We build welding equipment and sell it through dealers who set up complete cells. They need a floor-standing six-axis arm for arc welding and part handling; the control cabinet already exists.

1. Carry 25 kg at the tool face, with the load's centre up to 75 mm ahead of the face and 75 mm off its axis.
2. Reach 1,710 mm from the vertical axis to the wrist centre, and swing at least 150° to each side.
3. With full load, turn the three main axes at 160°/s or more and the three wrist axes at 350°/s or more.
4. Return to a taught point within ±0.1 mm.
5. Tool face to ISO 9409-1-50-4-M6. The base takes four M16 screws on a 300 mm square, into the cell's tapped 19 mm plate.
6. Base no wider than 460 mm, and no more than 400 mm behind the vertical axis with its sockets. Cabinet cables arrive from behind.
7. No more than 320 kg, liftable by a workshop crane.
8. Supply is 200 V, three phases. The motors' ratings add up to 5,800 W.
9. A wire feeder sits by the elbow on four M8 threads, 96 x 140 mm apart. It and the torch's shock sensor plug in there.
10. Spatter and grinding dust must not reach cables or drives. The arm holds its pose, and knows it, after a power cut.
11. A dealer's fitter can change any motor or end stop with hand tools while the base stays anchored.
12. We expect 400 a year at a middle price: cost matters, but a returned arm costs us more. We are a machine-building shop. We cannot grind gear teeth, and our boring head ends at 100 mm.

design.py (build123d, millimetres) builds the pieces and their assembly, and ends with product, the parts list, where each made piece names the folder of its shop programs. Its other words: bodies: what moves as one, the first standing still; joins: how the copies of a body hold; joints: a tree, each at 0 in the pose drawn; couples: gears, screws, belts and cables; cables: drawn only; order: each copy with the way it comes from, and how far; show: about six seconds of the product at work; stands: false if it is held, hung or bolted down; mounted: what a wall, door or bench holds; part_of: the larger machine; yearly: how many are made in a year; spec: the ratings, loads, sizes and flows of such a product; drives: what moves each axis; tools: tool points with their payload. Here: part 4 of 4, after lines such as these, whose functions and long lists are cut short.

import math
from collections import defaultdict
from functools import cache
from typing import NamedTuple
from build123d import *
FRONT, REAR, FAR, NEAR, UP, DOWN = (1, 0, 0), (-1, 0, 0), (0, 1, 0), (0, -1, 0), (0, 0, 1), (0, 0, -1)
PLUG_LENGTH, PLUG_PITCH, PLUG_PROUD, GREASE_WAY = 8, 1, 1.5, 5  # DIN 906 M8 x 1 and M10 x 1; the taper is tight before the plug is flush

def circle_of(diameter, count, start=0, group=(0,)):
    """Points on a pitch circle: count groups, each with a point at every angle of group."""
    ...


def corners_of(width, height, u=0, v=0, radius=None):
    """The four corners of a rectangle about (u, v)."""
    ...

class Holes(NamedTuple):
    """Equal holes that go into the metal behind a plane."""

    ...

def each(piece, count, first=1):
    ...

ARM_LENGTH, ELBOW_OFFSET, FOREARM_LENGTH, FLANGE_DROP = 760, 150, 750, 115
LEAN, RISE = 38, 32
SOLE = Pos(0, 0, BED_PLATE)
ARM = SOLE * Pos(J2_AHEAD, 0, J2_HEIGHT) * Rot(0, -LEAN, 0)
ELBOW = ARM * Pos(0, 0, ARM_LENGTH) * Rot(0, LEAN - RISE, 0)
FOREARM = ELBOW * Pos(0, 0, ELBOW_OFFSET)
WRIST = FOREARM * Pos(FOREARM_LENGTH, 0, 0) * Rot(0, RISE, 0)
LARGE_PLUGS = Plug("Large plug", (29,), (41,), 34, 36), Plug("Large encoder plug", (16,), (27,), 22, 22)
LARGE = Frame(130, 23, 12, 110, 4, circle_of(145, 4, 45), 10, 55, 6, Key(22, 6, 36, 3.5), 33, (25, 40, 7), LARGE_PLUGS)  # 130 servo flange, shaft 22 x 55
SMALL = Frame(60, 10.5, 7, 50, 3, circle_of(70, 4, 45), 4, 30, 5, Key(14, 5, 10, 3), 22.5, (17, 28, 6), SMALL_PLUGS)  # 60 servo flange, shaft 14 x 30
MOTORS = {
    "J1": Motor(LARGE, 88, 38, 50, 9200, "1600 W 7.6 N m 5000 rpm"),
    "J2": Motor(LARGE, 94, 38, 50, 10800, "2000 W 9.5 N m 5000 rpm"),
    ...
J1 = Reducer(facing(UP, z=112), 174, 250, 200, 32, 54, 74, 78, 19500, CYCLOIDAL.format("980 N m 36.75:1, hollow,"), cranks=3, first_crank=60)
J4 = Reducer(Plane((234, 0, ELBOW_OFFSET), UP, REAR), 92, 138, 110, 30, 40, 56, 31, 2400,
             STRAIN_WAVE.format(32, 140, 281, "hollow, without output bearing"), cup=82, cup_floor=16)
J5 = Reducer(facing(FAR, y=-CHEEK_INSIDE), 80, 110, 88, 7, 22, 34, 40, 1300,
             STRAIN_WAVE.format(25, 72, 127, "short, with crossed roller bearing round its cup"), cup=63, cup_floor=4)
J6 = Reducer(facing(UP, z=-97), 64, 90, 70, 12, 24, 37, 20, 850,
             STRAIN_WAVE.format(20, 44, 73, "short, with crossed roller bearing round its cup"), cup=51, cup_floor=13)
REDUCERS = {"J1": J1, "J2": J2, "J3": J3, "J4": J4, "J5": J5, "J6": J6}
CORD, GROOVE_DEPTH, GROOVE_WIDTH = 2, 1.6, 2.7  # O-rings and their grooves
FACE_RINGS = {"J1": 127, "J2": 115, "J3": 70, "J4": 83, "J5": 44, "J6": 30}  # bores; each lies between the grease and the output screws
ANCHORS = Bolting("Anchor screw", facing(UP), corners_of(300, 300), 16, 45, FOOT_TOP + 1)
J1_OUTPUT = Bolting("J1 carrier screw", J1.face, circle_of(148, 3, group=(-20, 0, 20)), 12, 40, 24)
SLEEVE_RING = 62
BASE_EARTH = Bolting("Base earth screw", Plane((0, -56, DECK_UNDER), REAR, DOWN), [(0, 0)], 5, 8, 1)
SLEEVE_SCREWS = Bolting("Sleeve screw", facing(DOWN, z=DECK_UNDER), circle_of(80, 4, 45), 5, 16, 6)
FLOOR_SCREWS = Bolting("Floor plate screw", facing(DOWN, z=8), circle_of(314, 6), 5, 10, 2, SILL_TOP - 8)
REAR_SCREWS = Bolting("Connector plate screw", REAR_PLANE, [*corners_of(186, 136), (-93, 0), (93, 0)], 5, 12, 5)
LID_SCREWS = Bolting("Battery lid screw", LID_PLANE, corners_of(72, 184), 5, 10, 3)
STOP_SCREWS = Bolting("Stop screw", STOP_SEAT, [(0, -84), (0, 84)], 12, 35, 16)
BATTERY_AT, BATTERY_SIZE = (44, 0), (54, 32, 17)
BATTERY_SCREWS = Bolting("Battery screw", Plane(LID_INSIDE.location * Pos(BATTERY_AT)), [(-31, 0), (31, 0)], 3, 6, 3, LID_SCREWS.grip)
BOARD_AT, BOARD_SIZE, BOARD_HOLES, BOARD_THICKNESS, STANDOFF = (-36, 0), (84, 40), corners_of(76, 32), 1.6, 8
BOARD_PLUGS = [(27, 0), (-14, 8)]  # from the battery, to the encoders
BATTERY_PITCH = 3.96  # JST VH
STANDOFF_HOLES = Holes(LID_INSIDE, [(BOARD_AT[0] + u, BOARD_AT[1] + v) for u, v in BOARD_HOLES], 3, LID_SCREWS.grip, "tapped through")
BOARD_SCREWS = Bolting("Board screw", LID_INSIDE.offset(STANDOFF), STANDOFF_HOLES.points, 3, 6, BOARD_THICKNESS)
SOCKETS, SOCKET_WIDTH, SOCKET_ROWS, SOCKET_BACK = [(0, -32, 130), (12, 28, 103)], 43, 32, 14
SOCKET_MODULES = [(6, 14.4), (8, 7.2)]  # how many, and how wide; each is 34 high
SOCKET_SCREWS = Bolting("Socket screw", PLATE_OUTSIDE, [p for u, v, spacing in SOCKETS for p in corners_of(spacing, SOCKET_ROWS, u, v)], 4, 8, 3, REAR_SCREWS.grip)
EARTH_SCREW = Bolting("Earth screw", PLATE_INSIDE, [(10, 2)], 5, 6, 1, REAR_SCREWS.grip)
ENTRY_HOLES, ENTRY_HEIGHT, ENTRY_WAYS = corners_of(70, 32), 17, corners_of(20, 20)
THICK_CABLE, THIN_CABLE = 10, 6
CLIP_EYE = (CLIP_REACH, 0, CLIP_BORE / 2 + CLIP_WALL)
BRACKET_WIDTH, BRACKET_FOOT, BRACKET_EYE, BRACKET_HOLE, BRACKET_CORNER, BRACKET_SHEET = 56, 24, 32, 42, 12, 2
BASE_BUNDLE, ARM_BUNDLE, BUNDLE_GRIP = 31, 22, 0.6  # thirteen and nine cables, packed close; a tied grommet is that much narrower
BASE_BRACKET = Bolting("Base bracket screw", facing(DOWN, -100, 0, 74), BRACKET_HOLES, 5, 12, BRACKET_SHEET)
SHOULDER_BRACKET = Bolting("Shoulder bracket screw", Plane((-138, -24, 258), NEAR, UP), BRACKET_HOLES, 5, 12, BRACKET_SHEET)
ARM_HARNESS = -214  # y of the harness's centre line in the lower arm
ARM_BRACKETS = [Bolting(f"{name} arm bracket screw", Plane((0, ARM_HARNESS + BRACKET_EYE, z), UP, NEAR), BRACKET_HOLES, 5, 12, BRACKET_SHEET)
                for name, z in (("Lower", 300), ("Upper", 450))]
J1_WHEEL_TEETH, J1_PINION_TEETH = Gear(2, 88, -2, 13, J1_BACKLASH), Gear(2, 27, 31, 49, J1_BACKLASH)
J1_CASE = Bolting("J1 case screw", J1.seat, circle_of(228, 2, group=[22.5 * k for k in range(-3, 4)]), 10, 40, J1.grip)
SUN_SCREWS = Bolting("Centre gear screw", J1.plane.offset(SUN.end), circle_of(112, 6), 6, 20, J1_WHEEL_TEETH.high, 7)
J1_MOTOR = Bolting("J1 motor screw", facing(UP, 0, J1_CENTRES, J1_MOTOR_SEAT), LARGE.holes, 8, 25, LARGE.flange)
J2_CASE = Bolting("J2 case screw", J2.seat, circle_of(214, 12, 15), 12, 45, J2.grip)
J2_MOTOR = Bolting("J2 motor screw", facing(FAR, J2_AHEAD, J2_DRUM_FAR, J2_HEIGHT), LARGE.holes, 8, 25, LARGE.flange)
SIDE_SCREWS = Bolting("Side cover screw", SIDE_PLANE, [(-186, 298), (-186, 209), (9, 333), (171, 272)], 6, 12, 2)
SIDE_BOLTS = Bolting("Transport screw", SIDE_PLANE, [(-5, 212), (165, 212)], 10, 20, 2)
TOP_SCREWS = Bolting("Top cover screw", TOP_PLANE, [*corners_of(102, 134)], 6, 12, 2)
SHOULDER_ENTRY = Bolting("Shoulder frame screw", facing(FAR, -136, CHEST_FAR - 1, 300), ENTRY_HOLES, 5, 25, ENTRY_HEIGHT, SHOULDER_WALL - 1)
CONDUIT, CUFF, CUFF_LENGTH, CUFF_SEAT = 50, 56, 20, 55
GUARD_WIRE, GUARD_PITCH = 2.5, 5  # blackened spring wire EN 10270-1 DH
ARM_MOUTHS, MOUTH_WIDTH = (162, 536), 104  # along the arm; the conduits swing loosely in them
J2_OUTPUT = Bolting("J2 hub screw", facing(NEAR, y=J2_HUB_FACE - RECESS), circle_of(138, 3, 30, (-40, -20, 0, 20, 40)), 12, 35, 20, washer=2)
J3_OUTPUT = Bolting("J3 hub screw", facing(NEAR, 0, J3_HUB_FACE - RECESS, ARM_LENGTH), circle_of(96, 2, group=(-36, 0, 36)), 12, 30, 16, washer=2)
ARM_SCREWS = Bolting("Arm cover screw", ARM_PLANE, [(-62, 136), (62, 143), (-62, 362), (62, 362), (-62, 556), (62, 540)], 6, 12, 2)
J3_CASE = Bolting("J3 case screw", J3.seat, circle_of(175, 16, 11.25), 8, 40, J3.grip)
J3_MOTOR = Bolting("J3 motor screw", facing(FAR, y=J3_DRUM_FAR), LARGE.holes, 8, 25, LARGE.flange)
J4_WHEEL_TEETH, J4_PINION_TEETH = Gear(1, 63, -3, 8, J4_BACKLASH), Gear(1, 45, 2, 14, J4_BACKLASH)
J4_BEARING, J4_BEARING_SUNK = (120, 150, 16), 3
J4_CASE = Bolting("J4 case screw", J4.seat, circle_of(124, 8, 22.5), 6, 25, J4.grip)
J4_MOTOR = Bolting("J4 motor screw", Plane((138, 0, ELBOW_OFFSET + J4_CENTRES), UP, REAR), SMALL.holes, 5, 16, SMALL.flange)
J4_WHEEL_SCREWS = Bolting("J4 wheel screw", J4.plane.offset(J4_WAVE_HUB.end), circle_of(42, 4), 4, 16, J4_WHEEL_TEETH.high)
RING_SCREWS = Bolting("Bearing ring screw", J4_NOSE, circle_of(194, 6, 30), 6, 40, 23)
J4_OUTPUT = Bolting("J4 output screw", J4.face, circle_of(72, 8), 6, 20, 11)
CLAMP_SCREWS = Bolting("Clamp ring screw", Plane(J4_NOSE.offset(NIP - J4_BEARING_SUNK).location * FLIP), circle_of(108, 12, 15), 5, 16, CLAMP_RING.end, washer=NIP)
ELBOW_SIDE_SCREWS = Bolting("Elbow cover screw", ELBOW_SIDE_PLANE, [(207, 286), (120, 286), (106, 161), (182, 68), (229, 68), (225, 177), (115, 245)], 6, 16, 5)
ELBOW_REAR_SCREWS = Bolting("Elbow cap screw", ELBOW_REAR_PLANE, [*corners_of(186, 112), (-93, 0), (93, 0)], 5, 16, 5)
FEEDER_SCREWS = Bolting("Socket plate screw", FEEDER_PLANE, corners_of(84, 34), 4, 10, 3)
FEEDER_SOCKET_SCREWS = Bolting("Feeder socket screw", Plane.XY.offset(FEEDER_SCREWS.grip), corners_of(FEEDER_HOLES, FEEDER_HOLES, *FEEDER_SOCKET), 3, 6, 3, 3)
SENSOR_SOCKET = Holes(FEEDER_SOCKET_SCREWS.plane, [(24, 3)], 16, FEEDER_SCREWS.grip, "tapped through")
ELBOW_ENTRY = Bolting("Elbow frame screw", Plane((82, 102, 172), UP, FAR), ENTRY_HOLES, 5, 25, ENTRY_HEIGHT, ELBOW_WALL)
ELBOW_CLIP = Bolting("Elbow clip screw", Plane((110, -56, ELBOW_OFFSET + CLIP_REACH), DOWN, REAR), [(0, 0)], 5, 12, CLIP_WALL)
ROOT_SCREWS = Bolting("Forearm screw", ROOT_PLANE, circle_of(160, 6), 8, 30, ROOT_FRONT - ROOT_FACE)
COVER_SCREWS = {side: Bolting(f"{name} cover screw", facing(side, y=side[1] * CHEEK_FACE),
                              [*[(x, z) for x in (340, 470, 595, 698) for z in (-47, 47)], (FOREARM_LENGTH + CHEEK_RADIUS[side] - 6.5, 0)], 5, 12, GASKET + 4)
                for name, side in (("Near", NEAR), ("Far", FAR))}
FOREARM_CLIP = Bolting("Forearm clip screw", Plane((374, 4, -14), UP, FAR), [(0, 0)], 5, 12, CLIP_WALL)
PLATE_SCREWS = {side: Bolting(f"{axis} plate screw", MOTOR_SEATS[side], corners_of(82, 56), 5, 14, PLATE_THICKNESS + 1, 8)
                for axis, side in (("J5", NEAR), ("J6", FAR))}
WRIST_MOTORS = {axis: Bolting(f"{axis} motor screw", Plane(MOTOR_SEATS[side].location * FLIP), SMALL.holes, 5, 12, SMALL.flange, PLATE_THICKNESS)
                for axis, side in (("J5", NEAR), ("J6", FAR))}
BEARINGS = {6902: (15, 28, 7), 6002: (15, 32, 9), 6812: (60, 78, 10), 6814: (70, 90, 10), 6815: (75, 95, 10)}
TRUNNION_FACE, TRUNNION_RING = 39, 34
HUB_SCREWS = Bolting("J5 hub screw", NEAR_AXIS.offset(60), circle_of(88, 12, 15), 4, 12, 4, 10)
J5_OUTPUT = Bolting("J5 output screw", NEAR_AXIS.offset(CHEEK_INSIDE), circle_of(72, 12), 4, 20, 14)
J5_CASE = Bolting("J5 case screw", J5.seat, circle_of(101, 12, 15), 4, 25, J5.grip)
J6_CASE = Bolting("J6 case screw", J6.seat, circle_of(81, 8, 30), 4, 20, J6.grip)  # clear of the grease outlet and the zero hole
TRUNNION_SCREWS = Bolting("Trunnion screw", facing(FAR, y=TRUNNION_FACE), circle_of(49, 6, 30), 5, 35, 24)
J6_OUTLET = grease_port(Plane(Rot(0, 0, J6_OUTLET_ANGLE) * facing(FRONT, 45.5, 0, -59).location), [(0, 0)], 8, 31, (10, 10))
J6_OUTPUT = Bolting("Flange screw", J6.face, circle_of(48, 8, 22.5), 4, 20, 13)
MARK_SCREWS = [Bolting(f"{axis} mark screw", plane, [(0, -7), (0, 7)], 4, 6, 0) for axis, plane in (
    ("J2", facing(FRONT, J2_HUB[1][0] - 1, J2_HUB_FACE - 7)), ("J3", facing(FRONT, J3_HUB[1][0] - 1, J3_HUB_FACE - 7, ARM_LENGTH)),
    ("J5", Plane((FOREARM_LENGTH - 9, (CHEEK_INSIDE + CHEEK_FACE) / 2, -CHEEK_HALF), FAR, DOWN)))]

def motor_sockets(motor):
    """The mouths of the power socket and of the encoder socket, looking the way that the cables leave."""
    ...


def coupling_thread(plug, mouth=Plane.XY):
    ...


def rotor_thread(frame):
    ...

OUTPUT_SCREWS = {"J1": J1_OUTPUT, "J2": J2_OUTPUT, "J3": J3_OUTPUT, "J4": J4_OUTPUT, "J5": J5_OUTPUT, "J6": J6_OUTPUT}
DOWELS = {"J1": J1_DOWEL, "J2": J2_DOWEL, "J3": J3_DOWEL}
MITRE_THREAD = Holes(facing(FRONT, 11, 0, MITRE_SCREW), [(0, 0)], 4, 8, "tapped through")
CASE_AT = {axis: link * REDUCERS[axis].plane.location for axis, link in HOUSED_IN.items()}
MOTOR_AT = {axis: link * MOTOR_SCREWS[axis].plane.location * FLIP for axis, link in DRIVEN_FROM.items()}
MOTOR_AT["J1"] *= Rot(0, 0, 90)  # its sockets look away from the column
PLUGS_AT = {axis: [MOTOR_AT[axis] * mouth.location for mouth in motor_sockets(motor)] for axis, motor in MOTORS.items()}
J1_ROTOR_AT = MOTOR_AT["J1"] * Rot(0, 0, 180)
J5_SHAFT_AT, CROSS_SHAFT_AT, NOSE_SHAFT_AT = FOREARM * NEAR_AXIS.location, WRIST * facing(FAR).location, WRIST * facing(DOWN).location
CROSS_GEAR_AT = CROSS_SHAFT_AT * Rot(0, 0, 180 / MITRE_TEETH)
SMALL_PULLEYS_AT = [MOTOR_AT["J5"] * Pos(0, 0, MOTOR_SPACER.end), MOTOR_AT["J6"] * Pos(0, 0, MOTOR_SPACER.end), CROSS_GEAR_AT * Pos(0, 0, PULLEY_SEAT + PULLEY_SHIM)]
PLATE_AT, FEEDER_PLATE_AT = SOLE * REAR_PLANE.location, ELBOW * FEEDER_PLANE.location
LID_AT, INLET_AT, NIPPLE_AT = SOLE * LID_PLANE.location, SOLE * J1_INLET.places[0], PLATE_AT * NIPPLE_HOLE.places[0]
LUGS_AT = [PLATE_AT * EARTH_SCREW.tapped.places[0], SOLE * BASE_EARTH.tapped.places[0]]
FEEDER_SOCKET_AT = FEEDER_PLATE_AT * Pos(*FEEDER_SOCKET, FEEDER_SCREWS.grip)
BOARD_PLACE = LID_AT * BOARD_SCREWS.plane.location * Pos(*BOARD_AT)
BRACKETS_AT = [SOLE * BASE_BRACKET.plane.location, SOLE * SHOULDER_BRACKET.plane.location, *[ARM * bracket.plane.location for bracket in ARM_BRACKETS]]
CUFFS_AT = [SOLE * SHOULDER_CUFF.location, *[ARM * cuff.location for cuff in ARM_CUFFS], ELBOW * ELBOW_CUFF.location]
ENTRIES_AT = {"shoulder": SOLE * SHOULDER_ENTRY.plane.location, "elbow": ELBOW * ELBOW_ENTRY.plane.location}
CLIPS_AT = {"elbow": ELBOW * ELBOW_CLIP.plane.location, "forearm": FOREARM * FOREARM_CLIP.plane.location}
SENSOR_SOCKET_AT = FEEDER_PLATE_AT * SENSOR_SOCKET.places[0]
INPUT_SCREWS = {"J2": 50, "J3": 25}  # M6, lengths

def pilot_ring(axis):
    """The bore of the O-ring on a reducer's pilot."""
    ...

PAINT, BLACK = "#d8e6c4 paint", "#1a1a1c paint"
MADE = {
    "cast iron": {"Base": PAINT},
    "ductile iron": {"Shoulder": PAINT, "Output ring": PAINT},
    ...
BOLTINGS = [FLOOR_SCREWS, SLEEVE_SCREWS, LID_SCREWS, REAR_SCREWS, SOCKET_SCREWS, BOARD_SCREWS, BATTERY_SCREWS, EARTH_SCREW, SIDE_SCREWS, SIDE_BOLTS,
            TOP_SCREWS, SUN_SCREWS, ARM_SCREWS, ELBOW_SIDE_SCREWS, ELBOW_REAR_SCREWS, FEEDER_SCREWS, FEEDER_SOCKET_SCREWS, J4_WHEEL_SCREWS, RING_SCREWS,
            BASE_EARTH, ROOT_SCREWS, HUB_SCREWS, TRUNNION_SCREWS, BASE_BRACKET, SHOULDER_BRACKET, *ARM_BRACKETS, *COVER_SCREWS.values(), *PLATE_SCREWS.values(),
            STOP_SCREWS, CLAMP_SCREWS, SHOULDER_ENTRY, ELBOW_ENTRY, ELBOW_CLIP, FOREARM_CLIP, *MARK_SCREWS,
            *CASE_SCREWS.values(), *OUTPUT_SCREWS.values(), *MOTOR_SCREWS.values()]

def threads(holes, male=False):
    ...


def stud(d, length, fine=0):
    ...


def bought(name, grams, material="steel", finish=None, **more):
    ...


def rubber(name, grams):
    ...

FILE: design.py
def drive_pieces(axis):
    """The parts of an axis's motor and reducer, with their shares of the catalogue mass."""
    motor, reducer = MOTORS[axis], REDUCERS[axis]
    output_threads = threads(OUTPUT_SCREWS[axis].flipped.tapped)
    sockets = [threads(coupling_thread(plug, mouth), male=True) if plug.nut else [] for plug, mouth in zip(motor.frame.plugs, motor_sockets(motor))]
    parts = {"stator": bought(motor.label, 0.55 * motor.grams, finish=BLACK, threads=sockets[0]),
             "rotor": bought(motor.label, 0.22 * motor.grams, threads=threads(rotor_thread(motor.frame))),
             "brake": bought(motor.label, 0.19 * motor.grams, finish=BLACK),
             "encoder": bought(motor.label, 0.04 * motor.grams, finish=BLACK, threads=sockets[1]),
             "face O-ring": {"bought": f"ORING {FACE_RINGS[axis]}x{CORD}"},
             "pilot O-ring": {"bought": f"ORING {pilot_ring(axis):g}x{CORD}"}}
    if motor.sealed:
        parts["oil seal"] = rubber(motor.label, 0.001 * motor.grams)
    if reducer is not J4:
        parts["lip seal"] = rubber(reducer.label, 0.003 * reducer.grams)
    if reducer in (J5, J6):
        parts["crossed roller bearing"] = bought(reducer.label, 0.047 * reducer.grams)
    if reducer.cranks:
        sun_threads = threads(SUN_SCREWS.seen_from(J1.plane).tapped) if reducer is J1 else []
        parts |= {"pin housing": bought(reducer.label, 0.37 * reducer.grams),
                  "main bearing": bought(reducer.label, 0.022 * reducer.grams),
                  "carrier": bought(reducer.label, 0.358 * reducer.grams, threads=output_threads),
                  "crankshaft": bought(reducer.label, 0.042 * reducer.grams / reducer.cranks),
                  "cycloid disc": bought(reducer.label, 0.08 * reducer.grams),
                  "input gear": bought(reducer.label, 0.023 * reducer.grams, threads=sun_threads)}
    else:
        hub_threads = threads(J4_WHEEL_SCREWS.seen_from(J4.plane).tapped) if reducer is J4 else []
        parts |= {"circular spline": bought(reducer.label, 0.5 * reducer.grams),
                  "flexspline": bought(reducer.label, 0.3 * reducer.grams, threads=output_threads),
                  "wave generator": bought(reducer.label, 0.15 * reducer.grams, threads=hub_threads)}
    return {f"{axis} {part}": entry for part, entry in parts.items()}


PIECES = {
    **{name: {"folder": name.lower().replace(" ", "_"), "material": material, "finish": finish} for material, named in MADE.items() for name, finish in named.items()},
    **{name: entry for axis in MOTORS for name, entry in drive_pieces(axis).items()},
    **{screw.name: {"bought": f"ISO4762 M{screw.d}x{screw.length}", "finish": "blackened steel"} for screw in BOLTINGS},
    **{f"{axis} input screw": {"bought": f"ISO4762 M6x{length}"} for axis, length in INPUT_SCREWS.items()},
    **{f"{name} bearing {ring}": bought(f"{kind} {d} x {outer} x {width}", grams / 2) for ring in ("inner", "outer") for name, kind, (d, outer, width), grams in (
        ("Side", "ball bearing 6902-2RS", BEARINGS[6902], 16), ("Nose", "ball bearing 6002-2RS", BEARINGS[6002], 30),
        ("Trunnion", "ball bearing 6812-2RS", BEARINGS[6812], 104), ("Centre", "open ball bearing 6815", BEARINGS[6815], 150),
        ("J4", "open crossed roller bearing, 24 kN dynamic and 43 kN static,", J4_BEARING, 720))},
    **{f"J1 input bearing {ring}": bought(J1.label, 70) for ring in ("inner", "outer")},
    "J4 input bearing": bought(J4.label, 50),
    "Anchor screw": {"bought": f"ISO4762 M16x{ANCHORS.length}", "finish": "brass", "hosted": True},  # yellow zinc
    "Anchor washer": {"bought": "ISO7089 M16", "finish": "brass"},
    "Plate washer": {"bought": "ISO7089 M5"},
    "Pinion screw": {"bought": "ISO4762 M6x20"},
    "End screw": {"bought": "ISO7380 M5x12"},
    "Mitre screw": {"bought": "ISO4026 M4x6"},
    **{name: bought(f"taper screw plug DIN 906 M{d} x {PLUG_PITCH}", grams, finish="blackened steel", threads=stud(d, PLUG_LENGTH - PLUG_PROUD, PLUG_PITCH))
       for name, d, grams in (("Grease plug", 10, 3.5), ("Ring plug", 8, 2), ("Wrist plug", 8, 2))},
    "Dowel": bought("hardened and ground diamond dowel pin: shank 8 p6 x 10, head 7.96 x 10, lands 1.6", 6.5),
    "Motor O-ring": {"bought": f"ORING {LARGE.pilot + 2}x{CORD}"},
    "J4 motor O-ring": {"bought": f"ORING {SMALL.pilot + 2}x{CORD}"},
    "Sleeve O-ring": {"bought": f"ORING {SLEEVE_RING}x{CORD}"},
    "Bearing O-ring": {"bought": f"ORING {J4_BEARING[1]}x{CORD}"},
    "Trunnion O-ring": {"bought": f"ORING {TRUNNION_RING}x{CORD}"},
    "Shoulder cable frame": bought("split cable entry frame 84 x 58 with four slit strain relief grommets", 70, "PA6-GF30", "black plastic"),
    "Elbow cable frame": bought("split cable entry frame 84 x 58 with two slit strain relief grommets and two blind ones", 70, "PA6-GF30", "black plastic"),
    "Cable clip": bought("rubber-lined cable clamp DIN 3016, 14 x 12", 8, finish="zinc steel"),
    "Tube bush": bought("edge protection bush for a 25 tube", 2, "PA6", "black plastic"),
    "Flange plug": bought("screw plug DIN 906 M16 x 1.5", 13, finish="blackened steel", threads=stud(16, 10)),
    "Hose fitting": bought("straight fitting M10 for 6 mm grease hose", 14, "brass", threads=stud(10, 10)),
    "Grease nipple": bought("panel grease nipple M10 with tail for 6 mm hose", 12, finish="zinc steel", threads=stud(10, 5)),
    "Hub washer": bought("hardened washer ISO 7092 13 x 20 x 2", 3, finish="blackened steel"),
    "Base cable tie": bought("cable tie 4.8 x 200", 1, "PA6", "black plastic"),
    "Cable tie": bought("cable tie 4.8 x 160", 1, "PA6", "black plastic"),
    "Pinion washer": bought("shaft end washer 6.6 x 28 x 3", 14),
    "End washer": bought("shaft end washer 5.3 x 18 x 1.5", 3),
    "Pulley shim": bought("ground shim washer 14 x 18 x 1.5", 1),
    "Large key": bought("parallel key DIN 6885 A 6 x 6 x 36", 10),
    "Small key": bought("parallel key DIN 6885 A 5 x 5 x 10", 2),
    "Side circlip": bought("circlip DIN 472 28 x 1.2", 2, "spring steel", "blackened steel", flexible=True),
    "Nose circlip": bought("circlip DIN 472 32 x 1.2", 2, "spring steel", "blackened steel", flexible=True),
    "Sleeve seal": rubber("rotary shaft seal 60 x 75 x 7", 16),
    "Tube seal": rubber("rotary shaft seal 30 x 42 x 7", 8),
    "Ring seal": rubber("rotary shaft seal 130 x 150 x 10", 60),
    "J5 shaft seal": rubber("rotary shaft seal 18 x 28 x 7", 5),
    "Cross shaft seal": rubber("rotary shaft seal 15 x 28 x 7", 5),
    "J5 belt": rubber("toothed belt HTD 500-5M-9", 17),
    "J6 belt": rubber("toothed belt HTD 700-5M-9", 24),
    "Base grommet": rubber("slit, necked cable grommet, 30 to 32, for a 42 hole", 8),
    "Grommet": rubber("slit, necked cable grommet, 21 to 23, for a 42 hole", 10),
    "Conduit cuff": rubber(f"split end cuff for a steel cable guard spring {CONDUIT} across, wire {GUARD_WIRE}, pitch {GUARD_PITCH}", 12),
    "Mitre gear": bought("hardened mitre gear, module 1.25, 20 teeth, bore 8", 36, threads=threads(MITRE_THREAD)),
    **{f"{name} stop pad": bought(f"polyurethane buffer {size} with M8 stud", grams, "TPU", "#e8b64c plastic", threads=stud(8, 12))
       for name, size, grams in (("Large", "42 x 24", 60), ("Small", "34 x 10", 24))},
    "Stop bush": bought("polyurethane buffer cap 28 x 43 x 15, 95 Shore A", 10, "TPU", "#e8b64c plastic"),
    "Lifting eye": bought("eye bolt DIN 580 M10, yellow zinc", 110, finish="brass", threads=stud(10, 17)),
    "Base socket": bought("rectangular modular connector, size 24 B, 500 V, with earth terminals: three modules of 3 x 40 A and 4 x 10 A, three of 6 x 16 A", 420, "aluminium"),
    "Signal socket": bought("rectangular modular connector, size 16 B, 250 V: eight narrow modules of 10 x 7 A", 300, "aluminium"),
    "Sensor socket": bought("M12 panel socket, 4 contacts 250 V 4 A", 18, "brass", "chrome", threads=stud(SENSOR_SOCKET.d, 8)),
    "Feeder socket": bought("circular box receptacle, shell 16, 7 contacts 250 V 13 A", 25, "aluminium", "dark grey paint"),
    "Socket cap": bought("dust cap for shell 16", 10, "rubber NBR", "#3a3234 rubber"),
    "Large plug": bought("keyed round motor plug, shell 24, 500 V: three contacts of 46 A and six of 23 A", 110, "aluminium", BLACK,
                         threads=threads(coupling_thread(LARGE_PLUGS[0]))),
    "Large encoder plug": bought("keyed round encoder plug, 10 contacts 3 A", 45, "aluminium", BLACK, threads=threads(coupling_thread(LARGE_PLUGS[1]))),
    "Small plug": bought("keyed flat motor plug 250 V 9 A", 4, "PA6-GF30", "black plastic"),
    "Small encoder plug": bought("keyed flat encoder plug, 7 contacts 1 A", 4, "PA6-GF30", "black plastic"),
    "Standoff": bought("hexagon standoff M3 x 8, male and female", 2, "brass", threads=stud(3, STANDOFF_HOLES.depth) + threads(Holes(Plane.XY.offset(STANDOFF), [(0, 0)], 3, 6))),
    "Battery": bought("primary lithium encoder battery 3.6 V 5.4 Ah, two ER6 cells, with fuse protection", 48, "ABS", "dark grey plastic"),
    "Earth lug": bought("ring terminal M5 for 2.5 mm2", 1, "copper"),
}

# ---------------------------------------------------------------- Order of assembly, and the body that each copy joins

BODIES = defaultdict(list, base=[])
GROMMETS, TIES = ["Base grommet-1", *each("Grommet", 3)], ["Base cable tie-1", *each("Cable tie", 3)]
MOTOR_BODIES = {"J1": "shoulder", "J2": "shoulder", "J3": "elbow", "J4": "elbow", "J5": "forearm", "J6": "forearm"}


def toward(link, way):
    return (link * Pos(way)).position - link.position


def put(link=None, way=None, travel=0, **copies):
    """One step: the copies, listed by body, come from that way in the link's frame."""
    names = []
    for body, listed in copies.items():
        listed = [listed] if isinstance(listed, str) else listed
        BODIES[body] += listed
        names += listed
    return {"put": names, "from": toward(link, way), "travel": travel} if way else {"put": names}


def path(link, *moves):
    """Straight moves in the link's frame, from a piece's place outward."""
    return {"path": [toward(link, move) for move in moves]}


def screw_in(link, body, bolting, reach=20):
    return put(link, bolting.plane.z_dir, bolting.length + reach, **{body: bolting.copies})


def group(name, *steps):
    return {"group": name, "steps": list(steps)}


def mount(name, link, way, travel):
    return {"put": [f"@{name}"], "from": toward(link, way), "travel": travel}


def motor_unit(axis):
    parts = ["stator", "brake", "encoder", *["oil seal"] * MOTORS[axis].sealed]
    return {MOTOR_BODIES[axis]: [f"{axis} {part}-1" for part in parts], f"{axis}_rotor": f"{axis} rotor-1"}


def cycloidal_unit(axis, case, carrier, drive):
    """The reducer as sold, and its O-rings. A coaxial input gear is listed here, but goes in and out on its motor"""
    link, hollow = CASE_AT[axis], axis == "J1"
    return [put(**{case: [f"{axis} pin housing-1", *each(f"{axis} main bearing", 2), f"{axis} lip seal-1"],
                   carrier: [f"{axis} carrier-1", *each(f"{axis} crankshaft", REDUCERS[axis].cranks), *each(f"{axis} cycloid disc", 2),
                             *each(f"{axis} input bearing outer", hollow)],
                   drive: [f"{axis} input gear-1", *each(f"{axis} input bearing inner", hollow)]}),
            put(link, UP, 60, **{case: f"{axis} pilot O-ring-1"}),
            put(link, DOWN, 30, **{carrier: [f"{axis} face O-ring-1", f"Dowel-{axis[1]}"]})]


def strain_wave_unit(axis, case, output, drive, bearings=("crossed roller bearing", "lip seal")):
    return [put(**{case: [f"{axis} {part}-1" for part in ("circular spline", *bearings)],
                   output: f"{axis} flexspline-1", drive: f"{axis} wave generator-1"}),
            put(CASE_AT[axis], UP, 40, **{case: f"{axis} pilot O-ring-1"}),
            put(CASE_AT[axis], DOWN, 20, **{output: f"{axis} face O-ring-1"})]


def large_motor(axis, body, rotor_at):
    return [put(**motor_unit(axis)),
            put(rotor_at, UP, 60, **{body: f"Motor O-ring-{axis[1]}"}),
            put(rotor_at, FRONT, 20, **{f"{axis}_rotor": f"Large key-{axis[1]}"})]


def on_shaft_end(link, body, number, *copies):
    return [put(link, UP, 30, **{body: f"Motor spacer-{number}"}), put(link, FRONT, 12, **{body: f"Small key-{number}"}),
            *[put(link, UP, 30, **{body: name}) for name in copies]]


def plugs(axis):
    return [f"{plug.name}-{list(MOTORS).index(axis) % 3 + 1}" for plug in MOTORS[axis].frame.plugs]


def plug_in(axis):
    return [put(MOTOR_AT[axis], REAR, 12, **{MOTOR_BODIES[axis]: plug}) for plug in plugs(axis)]


def ball_bearing(name, number, turning, standing):
    return {turning: f"{name} bearing inner-{number}", standing: f"{name} bearing outer-{number}"}


def wrist_motor(axis, side, number):
    link = MOTOR_AT[axis]
    return [group(f"{axis} motor", put(**motor_unit(axis)), put(link, UP, 40, forearm=f"Motor plate-{number}"), screw_in(FOREARM, "forearm", WRIST_MOTORS[axis], 130),
                  *on_shaft_end(link, f"{axis}_rotor", number + 1, f"Small pulley-{number}")),
            mount(f"{axis} motor", link, UP, 150),
            put(link, UP, 40, forearm=each("Plate washer", 4, 4 * number - 3)), screw_in(FOREARM, "forearm", PLATE_SCREWS[side])]


def plug_through_j4(axis):
    """A wrist motor's two plugs, the encoder's first, come from the elbow's open back, along the J4 axis and across to their sockets."""
    steps = []
    for name, place in zip(plugs(axis), PLUGS_AT[axis]):
        x, y, z = (FOREARM.inverse() * place).position
        steps.append(put(forearm=name) | path(FOREARM, (-9, 0, 0), (0, -y, 0), (413 - x, 0, 0), (0, 0, -z), (-420, 0, 0)))
    return steps[::-1]


ORDER = [
    # Shoulder and J1
    group("J1 reducer", *cycloidal_unit("J1", "shoulder", "base", "J1_input"), put(SOLE, UP, 40, J1_input="Centre gear-1"), screw_in(SOLE, "J1_input", SUN_SCREWS),
          put(SOLE, UP, 30, **ball_bearing("Centre", 1, "J1_input", "shoulder"))),
    group("turntable", put(shoulder="Shoulder-1"), put(SOLE, DOWN, 90, shoulder="Sleeve seal-1"), mount("J1 reducer", SOLE, DOWN, 100), screw_in(SOLE, "shoulder", J1_CASE)),
    put(base="Base-1"), mount("turntable", SOLE, UP, 120), screw_in(SOLE, "base", J1_OUTPUT),
    put(SOLE, DOWN, 100, base="Sleeve O-ring-1"), put(SOLE, DOWN, 260, base="Cable sleeve-1"), screw_in(SOLE, "base", SLEEVE_SCREWS),
    put(SOLE, DOWN, 100, base=["Hose fitting-1", "Earth lug-2"]), screw_in(SOLE, "base", BASE_EARTH),
    group("J1 motor", *large_motor("J1", "shoulder", J1_ROTOR_AT), *[put(SOLE, DOWN, 50, J1_rotor=name) for name in ("J1 pinion-1", "Pinion washer-1", "Pinion screw-1")]),
    mount("J1 motor", SOLE, UP, 100), screw_in(SOLE, "shoulder", J1_MOTOR),
    # J2 and the lower arm
    group("J2 reducer", *cycloidal_unit("J2", "shoulder", "lower_arm", "J2_rotor")), mount("J2 reducer", SOLE, NEAR, 130), screw_in(SOLE, "shoulder", J2_CASE),
    group("J2 motor", *large_motor("J2", "shoulder", MOTOR_AT["J2"])), mount("J2 motor", SOLE, FAR, 140), screw_in(SOLE, "shoulder", J2_MOTOR),
    put(SOLE, NEAR, 100, J2_rotor="J2 input screw-1"),
    put(ARM, NEAR, 200, lower_arm="Lower arm-1"), put(ARM, NEAR, 40, lower_arm=each("Hub washer", 15)), screw_in(ARM, "lower_arm", J2_OUTPUT),
    # The elbow with J3 and J4
    group("J3 reducer", *cycloidal_unit("J3", "elbow", "lower_arm", "J3_rotor")),
    group("J3 motor", *large_motor("J3", "elbow", MOTOR_AT["J3"])),
    group("J4 reducer", *strain_wave_unit("J4", "elbow", "forearm", "J4_input", ["input bearing"]),
          put(ELBOW, REAR, 30, J4_input="J4 wheel-1"), screw_in(ELBOW, "J4_input", J4_WHEEL_SCREWS)),
    group("J4 motor", put(**motor_unit("J4")), put(ELBOW, FRONT, 40, elbow="J4 motor O-ring-1"),
          *on_shaft_end(MOTOR_AT["J4"], "J4_rotor", 1, "J4 pinion-1", "End washer-2", "End screw-5")),
    group("output ring", put(forearm="Output ring-1"), put(ELBOW, FRONT, 30, forearm="Dowel-4")),
    group("J4 output", put(elbow="Bearing ring-1"), put(ELBOW, FRONT, 20, elbow="Ring seal-1"), mount("output ring", ELBOW, FRONT, 60),
          put(ELBOW, REAR, 30, **ball_bearing("J4", 1, "forearm", "elbow")), put(ELBOW, REAR, 30, forearm="Clamp ring-1"), screw_in(ELBOW, "forearm", CLAMP_SCREWS),
          put(ELBOW, REAR, 30, elbow="Bearing O-ring-1")),
    group("elbow", put(elbow="Elbow-1"), mount("J3 reducer", ELBOW, NEAR, 200), screw_in(ELBOW, "elbow", J3_CASE),
          mount("J3 motor", ELBOW, FAR, 180), screw_in(ELBOW, "elbow", J3_MOTOR), put(ELBOW, NEAR, 70, J3_rotor="J3 input screw-1"),
          put(ELBOW, FRONT, 110, elbow="Tube seal-1"), mount("J4 reducer", ELBOW, FRONT, 110), screw_in(ELBOW, "elbow", J4_CASE),
          mount("J4 motor", ELBOW, REAR, 220), screw_in(ELBOW, "elbow", J4_MOTOR, 180), put(ELBOW, FRONT, 120, forearm="Cable tube-1"),
          put(ELBOW, REAR, 60, forearm="Tube bush-1"),
          mount("J4 output", ELBOW, FRONT, 60), screw_in(ELBOW, "elbow", RING_SCREWS, 60), screw_in(ELBOW, "forearm", J4_OUTPUT)),
    mount("elbow", ELBOW, FAR, 120), put(ARM, NEAR, 40, lower_arm=each("Hub washer", 6, 16)), screw_in(ARM, "lower_arm", J3_OUTPUT),
    put(FOREARM, FRONT, 60, forearm="Forearm-1"), screw_in(FOREARM, "forearm", ROOT_SCREWS),
    # The wrist, on a bench
    group("nose shaft", put(J6_input="Nose shaft-1"), put(WRIST, UP, 40, **ball_bearing("Side", 5, "J6_input", "wrist")),
          put(WRIST, DOWN, 40, **ball_bearing("Nose", 1, "J6_input", "wrist")), put(WRIST, UP, 30, J6_input="Mitre gear-2"),
          put(WRIST, DOWN, 30, J6_input="J6 spacer-1"), put(WRIST, FRONT, 20, J6_input=["Mitre screw-2", "Small key-7"])),
    group("J6 reducer", *strain_wave_unit("J6", "wrist", "flange", "J6_input")),
    group("J5 reducer", *strain_wave_unit("J5", "wrist", "forearm", "J5_input")),
    group("wrist", put(wrist="Wrist head-1"), mount("nose shaft", WRIST, DOWN, 100), put(WRIST, DOWN, 50, wrist="Nose circlip-1"),
          mount("J6 reducer", WRIST, DOWN, 50), screw_in(WRIST, "wrist", J6_CASE), *[put(WRIST, DOWN, 45, J6_input=name) for name in ("End washer-4", "End screw-7")],
          put(WRIST, DOWN, 20, flange="Tool flange-1"), screw_in(WRIST, "flange", J6_OUTPUT), put(WRIST, DOWN, 25, flange="Flange plug-1"),
          mount("J5 reducer", WRIST, NEAR, 50), screw_in(WRIST, "wrist", J5_CASE),
          put(WRIST, REAR, 20, wrist=each("Wrist plug", 2)), put(WRIST, J6_OUTLET[0].plane.z_dir, 20, wrist="Wrist plug-3")),
    group("J5 shaft", put(J5_input="J5 shaft-1"), put(WRIST, FAR, 40, **ball_bearing("Side", 1, "J5_input", "forearm")),
          put(WRIST, NEAR, 40, **ball_bearing("Side", 2, "J5_input", "forearm")), put(WRIST, FAR, 30, J5_input="J5 spacer-1")),
    group("J5 hub", put(forearm="J5 hub-1"), mount("J5 shaft", WRIST, NEAR, 60), put(WRIST, NEAR, 30, forearm="Side circlip-1"),
          put(WRIST, FAR, 40, forearm="J5 shaft seal-1"), put(WRIST, NEAR, 30, J5_input="Pulley shim-1"),
          put(FOREARM, FRONT, 30, J5_input="Small key-4"), put(J5_input="Small key-5") | path(FOREARM, (4, 0, 0), (0, -30, 0))),
    group("cross shaft", put(cross_shaft="Cross shaft-1"), put(WRIST, NEAR, 50, **ball_bearing("Side", 3, "cross_shaft", "wrist")),
          put(WRIST, FAR, 40, **ball_bearing("Side", 4, "cross_shaft", "wrist"))),
    group("trunnion", put(wrist="Trunnion-1"), mount("cross shaft", WRIST, FAR, 70), put(WRIST, FAR, 30, wrist="Side circlip-2"),
          put(WRIST, NEAR, 60, **ball_bearing("Trunnion", 1, "wrist", "forearm")), put(WRIST, NEAR, 40, wrist=["Cross shaft seal-1", "Trunnion O-ring-1"]),
          put(WRIST, NEAR, 30, cross_shaft="Mitre gear-1"), put(WRIST, FAR, 30, cross_shaft="Pulley shim-2"),
          put(CROSS_GEAR_AT, FRONT, 20, cross_shaft="Mitre screw-1"), put(cross_shaft="Small key-6") | path(CROSS_GEAR_AT, (4, 0, 0), (0, 0, 30))),
    mount("wrist", FOREARM, FRONT, 160),
    mount("J5 hub", FOREARM, NEAR, 60), screw_in(FOREARM, "forearm", HUB_SCREWS), screw_in(FOREARM, "forearm", J5_OUTPUT),
    put(J5_input="End washer-3") | path(WRIST, (0, 2, 4), (0, 90, 0)), put(WRIST, FAR, 100, J5_input="End screw-6"),
    mount("trunnion", FOREARM, FAR, 70), screw_in(WRIST, "wrist", TRUNNION_SCREWS),
    # The lower arm's cuffs go in by the hand windows, before the brackets, and are pushed along into their seats with the conduits' ends in them
    *[put(lower_arm=name) | path(ARM, (0, 0, along), (0, -70, 0)) for name, along in zip(each("Conduit cuff", 2, 2), (30, -30))],
    # Harness. Each cable is made up and tested with its plug and a contact module of its own. Those of J1 to J3 and the feeder are laid first,
    # module first, down to the base. Those of J4 to J6 go up from the base plug first, so only plugs, 15 across their corners, pass J4's bush of 21.
    *[step for k, (link, body, screws) in enumerate([(SOLE, "base", BASE_BRACKET), (SOLE, "shoulder", SHOULDER_BRACKET),
                                                     (ARM, "lower_arm", ARM_BRACKETS[0]), (ARM, "lower_arm", ARM_BRACKETS[1])], 1)
      for step in (group(f"bracket {k}", put(**{body: f"Harness bracket-{k}"}), put(BRACKETS_AT[k - 1], FRONT, 20, **{body: GROMMETS[k - 1]})),
                   mount(f"bracket {k}", BRACKETS_AT[k - 1], UP, 110), screw_in(link, body, screws, 110),
                   put(**{body: TIES[k - 1]}) | {"in_place": "tied"})],
    put(SOLE, NEAR, 70, shoulder="Conduit cuff-1", elbow="Conduit cuff-4"),
    put(SOLE, FAR, 40, shoulder="Shoulder cable frame-1", elbow="Elbow cable frame-1"), screw_in(SOLE, "shoulder", SHOULDER_ENTRY), screw_in(ELBOW, "elbow", ELBOW_ENTRY),
    *[put(elbow=name) | path(ELBOW, (0, 0, -10), (-160, 0, 0)) for name in plugs("J4")],
    # Wrist motors and belts. The J5 plugs are pushed home through the J6 motor's empty window, those of J6 through the cable window
    *wrist_motor("J5", NEAR, 1), *plug_through_j4("J5"), *wrist_motor("J6", FAR, 2), *plug_through_j4("J6"),
    *[put(FOREARM, NEAR, 30, J5_input=name) for name in ("Large pulley-1", "End washer-1", "End screw-4")], put(FOREARM, FAR, 30, cross_shaft="Small pulley-3"),
    put(FOREARM, NEAR, 30, forearm="J5 belt-1"), put(FOREARM, FAR, 30, forearm="J6 belt-1"),
    *[put(place, UP, 30, **{body: f"{piece}-{k}"}) for k, (place, body) in enumerate(zip(SMALL_PULLEYS_AT, ("J5_rotor", "J6_rotor", "cross_shaft")), 1)
      for piece in ("Pulley flange", "End screw")],
    # Clips, the other plugs and the sockets
    put(ELBOW, REAR, 120, elbow="Cable clip-1"), screw_in(ELBOW, "elbow", ELBOW_CLIP, 120),
    put(FOREARM, FAR, 80, forearm="Cable clip-2"), screw_in(FOREARM, "forearm", FOREARM_CLIP, 80),
    *[step for axis in ("J1", "J2", "J3") for step in plug_in(axis)],
    group("connector plate", put(base="Connector plate-1"), put(SOLE, REAR, 30, base=["Base socket-1", "Signal socket-1", "Grease nipple-1"]), screw_in(PLATE_AT, "base", SOCKET_SCREWS),
          put(SOLE, FRONT, 30, base="Earth lug-1"), screw_in(PLATE_AT, "base", EARTH_SCREW)),
    mount("connector plate", SOLE, REAR, 50), screw_in(SOLE, "base", REAR_SCREWS),
    group("battery lid", put(base="Battery lid-1"), put(SOLE, DOWN, 20, base=["Battery-1", *each("Standoff", 4)]), put(SOLE, DOWN, 30, base="Battery board-1"),
          screw_in(LID_AT, "base", BATTERY_SCREWS), screw_in(LID_AT, "base", BOARD_SCREWS)),
    mount("battery lid", SOLE, UP, 40), screw_in(SOLE, "base", LID_SCREWS),
    group("socket plate", put(elbow="Socket plate-1"), put(ELBOW, FRONT, 30, elbow=["Feeder socket-1", "Sensor socket-1"]), screw_in(FEEDER_PLATE_AT, "elbow", FEEDER_SOCKET_SCREWS),
          put(ELBOW, FRONT, 30, elbow="Socket cap-1")),
    mount("socket plate", ELBOW, FRONT, 14), screw_in(ELBOW, "elbow", FEEDER_SCREWS),
    # Grease plugs, covers, stops and anchors
    put(SOLE, FAR, 30, shoulder=each("Grease plug", 2), elbow="Grease plug-5"), put(SOLE, NEAR, 30, lower_arm=each("Grease plug", 2, 3), elbow="Ring plug-1"),
    put(ELBOW, UP, 30, elbow="Grease plug-6"),
    put(FOREARM, NEAR, 40, forearm="Near gasket-1"), put(FOREARM, FAR, 40, forearm="Far gasket-1"),

    *[step for link, body, cover, screws in [
        (FOREARM, "forearm", "Near cover", COVER_SCREWS[NEAR]), (FOREARM, "forearm", "Far cover", COVER_SCREWS[FAR]),
        (ELBOW, "elbow", "Elbow cover", ELBOW_SIDE_SCREWS), (ELBOW, "elbow", "Elbow cap", ELBOW_REAR_SCREWS), (ARM, "lower_arm", "Arm cover", ARM_SCREWS),
        (SOLE, "shoulder", "Side cover", SIDE_SCREWS), (SOLE, "shoulder", "Top cover", TOP_SCREWS),
        (SOLE, "base", "Floor plate", FLOOR_SCREWS)]
      for step in (put(link, screws.plane.z_dir, 22 if body == "base" else 70, **{body: f"{cover}-1"}), screw_in(link, body, screws))],
    screw_in(SOLE, "shoulder", SIDE_BOLTS), *[screw_in(ARM, "lower_arm", marks) for marks in MARK_SCREWS[:2]], screw_in(FOREARM, "forearm", MARK_SCREWS[2]),
    group("J1 stop", put(base="Stop block-1"), put(SOLE, UP, 30, base="Stop bush-1")), mount("J1 stop", SOLE, FAR, 220),
    *[put(base=name) | path(SOLE, (0, 0, 40), (0, 8 * hand, 0), (0, 0, 270)) for name, hand in zip(STOP_SCREWS.copies, (-1, 1))],
    put(SOLE, UP, 40, shoulder=[*each("Lifting eye", 2), "Large stop pad-2"]), put(SOLE, FAR, 40, shoulder="Lifting eye-3"), put(SOLE, FRONT, 40, shoulder="Large stop pad-1"),
    put(ARM, FRONT, 40, lower_arm="Small stop pad-1"), put(ARM, REAR, 40, lower_arm="Large stop pad-3"),
    *[put(SOLE, UP, 70, base=name) for name in (*each("Anchor washer", 4), *ANCHORS.copies)],
]

# Every screw in a drive, a hub or a reducer is set with threadlocker, which is not listed as a join
JOINS = [
    *[[f"{name} bearing inner-{k}", f"{shaft}-1", "press"] for name, k, shaft in [
        ("Centre", 1, "Centre gear"), ("J4", 1, "Output ring"), ("Trunnion", 1, "Trunnion"), ("Nose", 1, "Nose shaft"), ("Side", 5, "Nose shaft"),
        ("Side", 1, "J5 shaft"), ("Side", 2, "J5 shaft"), ("Side", 3, "Cross shaft"), ("Side", 4, "Cross shaft")]],
    ["Sleeve seal-1", "Shoulder-1", "press"], ["Tube seal-1", "Elbow-1", "press"], ["Ring seal-1", "Bearing ring-1", "press"],
    ["J5 shaft seal-1", "J5 hub-1", "press"], ["Cross shaft seal-1", "Trunnion-1", "press"],
    ["Socket cap-1", "Feeder socket-1", "press"], ["Stop bush-1", "Stop block-1", "press"], ["Tube bush-1", "Cable tube-1", "press"],
    # Anaerobic retaining compound
    ["Cable tube-1", "J4 flexspline-1", "glue"],
    ["Mitre gear-1", "Cross shaft-1", "glue"], ["Mitre gear-2", "Nose shaft-1", "glue"],
    *[[grommet, f"Harness bracket-{k}", "press"] for k, grommet in enumerate(GROMMETS, 1)],
    *[[tie, grommet, "tie"] for tie, grommet in zip(TIES, GROMMETS)],
    *[[f"Dowel-{k}", f"{axis} carrier-1", "press"] for k, axis in enumerate(DOWELS, 1)], ["Dowel-4", "Output ring-1", "press"],
    ["Side circlip-1", "J5 hub-1", "snap"], ["Side circlip-2", "Trunnion-1", "snap"], ["Nose circlip-1", "Wrist head-1", "snap"],
    *[[f"Conduit cuff-{k}", f"{seat}-1", "press"] for k, seat in enumerate(["Shoulder", "Lower arm", "Lower arm"], 1)],
    ["Conduit cuff-4", "Elbow cover-1", "clamp"],  # the cover's screws squeeze it on the elbow's saddle
    ["Nose bearing outer-1", "Wrist head-1", "press"], ["J4 bearing outer-1", "Bearing ring-1", "press"],
    *[[plug, f"{axis} {part}-1", "press"] for axis in ("J4", "J5", "J6") for plug, part in zip(plugs(axis), ("stator", "encoder"))],
]

# ---------------------------------------------------------------- Axes and drive trains


def hinge(name, on, moves, place, way=UP, limits=None):
    joint = {"name": name, "type": "hinge", "on": on, "moves": moves, "at": place.position, "axis": toward(place, way)}
    return joint | {"range": limits} if limits else joint


J5_BEND = 90 + RISE
JOINTS = [
    hinge("J1", "base", "shoulder", CASE_AT["J1"], UP, [-170, 170]),
    hinge("J2", "shoulder", "lower_arm", CASE_AT["J2"], DOWN, [-155 - LEAN, 100 - LEAN]),
    # The controller counts J3 from the horizon, -170 to +260 degrees; a hinge counts from the lower arm, and J2 adds the rest
    hinge("J3", "lower_arm", "elbow", CASE_AT["J3"], DOWN, [-80 + LEAN - RISE, 170 + LEAN - RISE]),
    hinge("J4", "elbow", "forearm", CASE_AT["J4"], DOWN, [-180, 180]),
    hinge("J5", "forearm", "wrist", WRIST, NEAR, [J5_BEND - 140, J5_BEND + 140]),
    hinge("J6", "wrist", "flange", CASE_AT["J6"], DOWN, [-360, 360]),
    hinge("J1 input", "shoulder", "J1_input", SOLE * SUN_SCREWS.plane.location),
    hinge("J4 input", "elbow", "J4_input", CASE_AT["J4"], DOWN),
    hinge("J5 input", "forearm", "J5_input", J5_SHAFT_AT),
    hinge("J6 input", "wrist", "J6_input", NOSE_SHAFT_AT),
    hinge("J6 cross shaft", "wrist", "cross_shaft", CROSS_SHAFT_AT),
    *[hinge(f"{axis} rotor", body, f"{axis}_rotor", MOTOR_AT[axis]) for axis, body in MOTOR_BODIES.items()],
]
COUPLES = [
    {"follows": "J1 input", "drive": "J1", "ratio": -36.75, "between": ["J1 input gear-1", "J1 carrier-1"], "unit": True},
    {"follows": "J1 rotor", "drive": "J1 input", "ratio": J1_WHEEL_TEETH.teeth / J1_PINION_TEETH.teeth, "between": ["J1 pinion-1", "Centre gear-1"]},
    {"follows": "J2 rotor", "drive": "J2", "ratio": 156, "between": ["J2 input gear-1", "J2 carrier-1"], "unit": True},
    {"follows": "J3 rotor", "drive": "J3", "ratio": -141, "between": ["J3 input gear-1", "J3 carrier-1"], "unit": True},
    {"follows": "J4 input", "drive": "J4", "ratio": -50, "between": ["J4 wave generator-1", "J4 flexspline-1"], "unit": True},
    {"follows": "J4 rotor", "drive": "J4 input", "ratio": -J4_WHEEL_TEETH.teeth / J4_PINION_TEETH.teeth, "between": ["J4 pinion-1", "J4 wheel-1"]},
    {"follows": "J5 input", "drive": "J5", "ratio": 51, "between": ["J5 wave generator-1", "J5 circular spline-1"], "unit": True},
    {"follows": "J5 rotor", "drive": "J5 input", "between": ["Small pulley-1", "Large pulley-1"], "belt": "J5 belt-1"},
    {"follows": "J6 input", "drive": "J6", "ratio": -50, "between": ["J6 wave generator-1", "J6 flexspline-1"], "unit": True},
    {"follows": "J6 cross shaft", "drive": "J6 input", "ratio": -1, "between": ["Mitre gear-1", "Mitre gear-2"]},
    {"follows": "J6 rotor", "drive": "J6 cross shaft", "between": ["Small pulley-2", "Small pulley-3"], "belt": "J6 belt-1"},
]
# Rated and peak N m, after gear losses and within the reducers' limits, and degrees a second.
# The speeds are each axis's highest. The controller adds up the tilting moments of weight, swing and acceleration on J1's main bearings, and slows
# a move that would pass their 2450 N m. With 25 kg, J1 has its 195 within 1.2 m of its axis and 180 beyond. Up to 160 it accelerates
# the stretched arm at 5 rad/s2, and J2 and J3 get the speed and acceleration that are left.
RATINGS = {"J1": (730, 2200, 195), "J2": (1180, 3500, 190), "J3": (410, 1030, 180), "J4": (66, 200, 400), "J5": (55, 127, 400), "J6": (37, 70, 600)}
DRIVES = [{"joint": axis, "by": [f"{axis} stator-1", f"{axis} rotor-1"], "rated": rated, "peak": peak, "speed": speed, "brake": True} | ({"with": "J5"} if axis == "J6" else {})
          for axis, (rated, peak, speed) in RATINGS.items()]

# ---------------------------------------------------------------- Harness


def station(body, link, point=(0, 0, 0), way=UP):
    return [body, (link * Pos(point)).position, toward(link, way).normalized()]


def lane(route, u, v):
    """A cable's stations in a bundle: it keeps its place (u, v) in the bundle's section along the route."""
    stations, side, last = [], Vector(UP), route[0][2]
    for body, point, way in route:
        side -= (last + way) * (side.dot(way) / (1 + last.dot(way)))
        stations.append([body, point + side * u + way.cross(side) * v, way])
        last = way
    return stations


EYE = (0, 0, BRACKET_EYE)
# From the base's grommet the bundle lies in a slack loop round J1's axis, greased and untied, and then rises through the sleeve.
# Nothing holds it before the shoulder's grommet, so loop and riser share the twist.
J1_LOOP = [station("base", SOLE, point, way) for point, way in (
    ((-20, -45, 38), (4, -3, 0)), ((74, -88, 38), FRONT), ((160, 0, 42), FAR), ((58, 114, 38), REAR),
    ((16, 96, 33), (-1, -1, 0)), ((-2, 56, 30), NEAR), ((-1, 16, 46), (0, -1, 1)))]
TO_SHOULDER = [station("base", SOLE, (-228, 0, 42), FRONT), station("base", BRACKETS_AT[0], EYE, FRONT), *J1_LOOP,
               station("base", SOLE, (0, 0, 86)), station("shoulder", SOLE, (0, 0, 250)), station("shoulder", SOLE, (-44, -3, 294), REAR)]
# A conduit is held at its two ends only, and passes loosely through the mouths.
LOWER_CONDUIT = [station("shoulder", CUFFS_AT[0], (0, 0, -10)), station("shoulder", SOLE, (188, -230, 478), (1, 0, 6)),
                 station("lower_arm", ARM, (22, ARM_HARNESS, ARM_MOUTHS[0]), (-2, 0, 5)), station("lower_arm", CUFFS_AT[1], (0, 0, 10))]
UPPER_CONDUIT = [station("lower_arm", CUFFS_AT[2], (0, 0, -10)), station("lower_arm", ARM, (-32, -210, 715), (3, 1, 10)),
                 *[station("elbow", CUFFS_AT[3], (0, 0, z)) for z in (-10, 10)]]
TO_ELBOW = [station("shoulder", SOLE, (-100, 11, 292), REAR), station("shoulder", BRACKETS_AT[1], EYE, FRONT),
            station("shoulder", SOLE, (-125, -130, 255), (1, -3, 0)), station("shoulder", SOLE, (-20, -200, 250), FRONT), *LOWER_CONDUIT,
            *[station("lower_arm", place, EYE, FRONT) for place in BRACKETS_AT[2:]], *UPPER_CONDUIT,
            station("elbow", ELBOW, (154, -152, 142), (-2, 6, 3)), station("elbow", ELBOW, (120, -100, 148), (-1, 3, 0))]
# Each cable's place in the bundle of thirteen through J1, and in that of nine up the arm; neighbours touch
THICK_LANES = circle_of(THICK_CABLE + THIN_CABLE, 3)
THIN_LANES = [*circle_of(THICK_CABLE + THIN_CABLE, 3, 60), (0, 0), *circle_of(BASE_BUNDLE - THIN_CABLE, 3, group=(-38, 38))]
ARM_LANES = {THICK_LANES[2]: (0, 0), **dict(zip(THIN_LANES[2:], circle_of(ARM_BUNDLE - THIN_CABLE, 8, -90)))}
J4_LANES = corners_of(THIN_CABLE, THIN_CABLE)


def from_socket(number, module, way=DOWN):
    """A cable's end at its own contact module, behind the power socket (0) or the signal socket (1)."""
    (u, v, _), (count, pitch) = SOCKETS[number], SOCKET_MODULES[number]
    return station("base", PLATE_AT, (u + (module - (count - 1) / 2) * pitch, v, -SOCKET_BACK), way)


def trunk(place, up_the_arm):
    return [*lane(TO_SHOULDER, *place), *(lane(TO_SHOULDER + up_the_arm, *ARM_LANES[place])[len(TO_SHOULDER):] if up_the_arm else [])]


def into_plug(axis, number, body):
    return station(body, PLUGS_AT[axis][number], (0, 0, MOTORS[axis].frame.plugs[number].length), DOWN)


def through_frame(number, body):
    return [station(body, ENTRIES_AT[body], (*ENTRY_WAYS[number], z)) for z in (-10, ENTRY_HEIGHT + 4)]


def through_j4(number):
    """From the clip in the elbow through the tube to the clip in the forearm; only this length twists."""
    y, z = J4_LANES[number]
    return [station("elbow", CLIPS_AT["elbow"] * Pos(CLIP_EYE), (-z, 0, y), NEAR), station("elbow", FOREARM, (130, y, z), FRONT),
            station("forearm", FOREARM, (270, y, z), FRONT), station("forearm", CLIPS_AT["forearm"] * Pos(CLIP_EYE), (z, 0, y), FAR)]


def service_loop(x, y_down, y_up):
    """Over the J6 motor and once round between the two, so that the J5 motor can be drawn out with its plugs on."""
    radius = abs(y_up - y_down) / 2
    return [station("forearm", FOREARM, point, way) for point, way in (
        ((428, y_down, 39), FRONT), ((x - 22, y_down, 40), FRONT), ((x, y_down, 18), DOWN), ((x, y_down, -10), DOWN),
        ((x, (y_down + y_up) / 2, -10 - radius), (0, y_up - y_down, 0)), ((x, y_up, -10), UP))]


def motor_cable(axis, number, place, up_the_arm, *branch):
    """The power and brake cable (0) or the encoder cable (1) of an axis."""
    thick = number == 0 and MOTORS[axis].frame is LARGE
    return {"d": THICK_CABLE if thick else THIN_CABLE, "finish": "black rubber" if number == 0 else "dark grey rubber",
            "through": [from_socket(number, list(MOTORS).index(axis)), *trunk(place, up_the_arm), *branch, into_plug(axis, number, branch[-1][0])]}


def lead(d, colour, *through):
    return {"d": d, "finish": f"{colour} plastic", "through": list(through)}


# The cabinet holds the six servo drives, the brake outputs and the two-channel stop circuit, which cuts both.
# Rail              source                              load
# 200 V, 3 phases   one drive an axis, power socket     J1 9 A, J2 11 A, J3 6 A; peaks of 27, 33 and 18 A, on 2.5 mm2, contacts of 40 A and plugs of 46 A
#                                                       J4 to J6 2.8 A; peaks of 8.4 A, on 0.75 mm2, contacts of 16 A and plugs of 9 A
# 24 V brakes       brake outputs, power socket         J1 to J3 0.8 A each, J4 to J6 0.3 A each; a pair in each power cable
# 5 V encoders      the drives, signal socket           0.15 A each, with a serial pair, in each encoder cable
# 3.6 V backup      battery, through the battery board  0.1 mA each; joined to the encoder cables at the signal socket
# 42 V, 24 V        welding source, signal socket       wire feeder 4 A at the feeder socket; the torch's shock sensor at the sensor socket
# Earth             power socket                        connector plate and base by their own screws; each motor and its link through its power cable
# Every cable that crosses an axis is torsion-rated PUR robot cable: a moving bend of 5 diameters, and a twist of 360 degrees a metre each way
# (720 for the four thin ones through J4).
CABLES = [
    *[{"d": CONDUIT, "finish": "blackened steel", "through": route} for route in (LOWER_CONDUIT, UPPER_CONDUIT)],  # the guard springs; the cables slide in them
    motor_cable("J1", 0, THICK_LANES[0], [], *through_frame(2, "shoulder"), station("shoulder", SOLE, (-55, 270, 304), FRONT)),
    motor_cable("J1", 1, THIN_LANES[0], [], *through_frame(1, "shoulder"), station("shoulder", SOLE, (-45, 228, 375), (3, 0, 1))),
    motor_cable("J2", 0, THICK_LANES[1], [], *through_frame(0, "shoulder"), station("shoulder", SOLE, (-140, 174, 380), (1, 0, 5)),
                station("shoulder", SOLE, (-70, 172, 490), (4, -1, 2))),
    motor_cable("J2", 1, THIN_LANES[1], [], *through_frame(3, "shoulder"), station("shoulder", SOLE, (-142, 190, 370), (1, 0, 5)),
                station("shoulder", SOLE, (-20, 192, 510), (4, 0, 1))),
    motor_cable("J3", 0, THICK_LANES[2], TO_ELBOW, station("elbow", ELBOW, (76, -58, 142), (-1, 4, 0)), *through_frame(0, "elbow"),
                station("elbow", ELBOW, (22, 162, 145), (-5, 0, -2)), station("elbow", ELBOW, (-150, 68, 42), (0, -1, -1))),
    motor_cable("J3", 1, THIN_LANES[2], TO_ELBOW, station("elbow", ELBOW, (76, -60, 158), (-1, 4, 0)), *through_frame(1, "elbow"),
                station("elbow", ELBOW, (22, 162, 165), (-3, 0, -1)), station("elbow", ELBOW, (-105, 120, 30), (0, -1, -2))),
    motor_cable("J4", 0, THIN_LANES[3], TO_ELBOW, station("elbow", ELBOW, (62, -58, 166), FAR)),
    motor_cable("J4", 1, THIN_LANES[4], TO_ELBOW, station("elbow", ELBOW, (56, -62, 156), (-1, 3, 0))),
    motor_cable("J5", 0, THIN_LANES[5], TO_ELBOW, *through_j4(2), *service_loop(496, 30, -12)),
    motor_cable("J5", 1, THIN_LANES[6], TO_ELBOW, *through_j4(3), *service_loop(512, -2, 36)),
    motor_cable("J6", 0, THIN_LANES[7], TO_ELBOW, *through_j4(1)),
    motor_cable("J6", 1, THIN_LANES[8], TO_ELBOW, *through_j4(0)),
    lead(6, "grey", from_socket(1, 6), *trunk(THIN_LANES[9], TO_ELBOW[:-2]), station("elbow", ELBOW, (160, -150, 215)),
         station("elbow", FEEDER_SOCKET_AT, (0, 0, -14))),
    lead(4, "grey", station("elbow", FEEDER_SOCKET_AT, (7, 0, -14), DOWN), station("elbow", FEEDER_SOCKET_AT, (25, 0, -34), FRONT),
         station("elbow", SENSOR_SOCKET_AT, (0, 0, -8))),
    *[lead(1.6, colour, station("base", LID_AT * BATTERY_SCREWS.plane.location, (-20, 8 * pole, BATTERY_SIZE[2])),
           station("base", BOARD_PLACE * Pos(BOARD_PLUGS[0]), (pole * BATTERY_PITCH / 2, 0, BOARD_THICKNESS), DOWN))
      for colour, pole in (("red", -1), ("black", 1))],
    lead(4, "grey", station("base", BOARD_PLACE, (*BOARD_PLUGS[1], BOARD_THICKNESS)), station("base", SOLE, (-262, 78, 125), DOWN),
         station("base", SOLE, (-256, 0, 100), NEAR), from_socket(1, 7, UP)),  # its loop lets the lid lift
    lead(3, "green", station("base", LUGS_AT[0], (16, 0, 3), FRONT), station("base", PLATE_AT, (48, -4, -24), DOWN), station("base", PLATE_AT, (48, -18, -38), NEAR),
         station("base", PLATE_AT, (48, SOCKETS[0][1], -SOCKET_BACK))),
    lead(3, "green", station("base", LUGS_AT[1], (16, 0, 3), FRONT), station("base", SOLE, (-70, -44, 72), REAR), station("base", SOLE, (-200, -44, 52), REAR),
         station("base", PLATE_AT, (48, SOCKETS[0][1] - 8, -SOCKET_BACK))),
    lead(6, "white", station("base", INLET_AT, (0, 0, 16)), station("base", SOLE, (-40, 52, 45), REAR), station("base", SOLE, (-228, 42, 54), REAR),
         station("base", NIPPLE_AT, (0, 0, -18))),  # the J1 grease hose
]

product = {
    "name": "Six-axis welding and handling arm, 25 kg",
    "yearly": 400,
    "pieces": PIECES,
    "bodies": dict(BODIES),
    "joins": JOINS,
    "joints": JOINTS,
    "couples": COUPLES,
    "drives": DRIVES,
    "tools": [{"on": "Tool flange-1", "at": (WRIST * Pos(0, 0, -FLANGE_DROP)).position, "payload_kg": 25}],
    "cables": CABLES,
    "order": ORDER,
    "show": [{"move": {"J1": -40, "J2": -62, "J3": 12, "J4": 30, "J5": 58, "J6": -180}, "seconds": 1.5},
             {"move": {"J1": 0, "J2": -45, "J3": -8, "J4": 0, "J5": 53, "J6": 0}, "seconds": 1.2, "steady": True},
             {"move": {"J1": 40, "J2": -62, "J3": 12, "J4": -30, "J5": 58, "J6": 190}, "seconds": 1.2, "steady": True},
             {"move": {"J1": 75, "J2": -40, "J3": 25, "J4": -90, "J5": 170, "J6": 90}, "seconds": 1.1},
             {"move": dict.fromkeys(MOTORS, 0), "seconds": 1.5}],
    "stands": False,  # it is bolted down, inside the fence that keeps people from its shear points
    "part_of": "arc welding cell",
    "mounted": ["Base-1", *ANCHORS.copies],
    "spec": {"grams": 278000, "volts": 200, "watts": 5800, "mates": [["Tool flange-1", "PCD 50"], ["Base-1", "holes 300"]]},
}
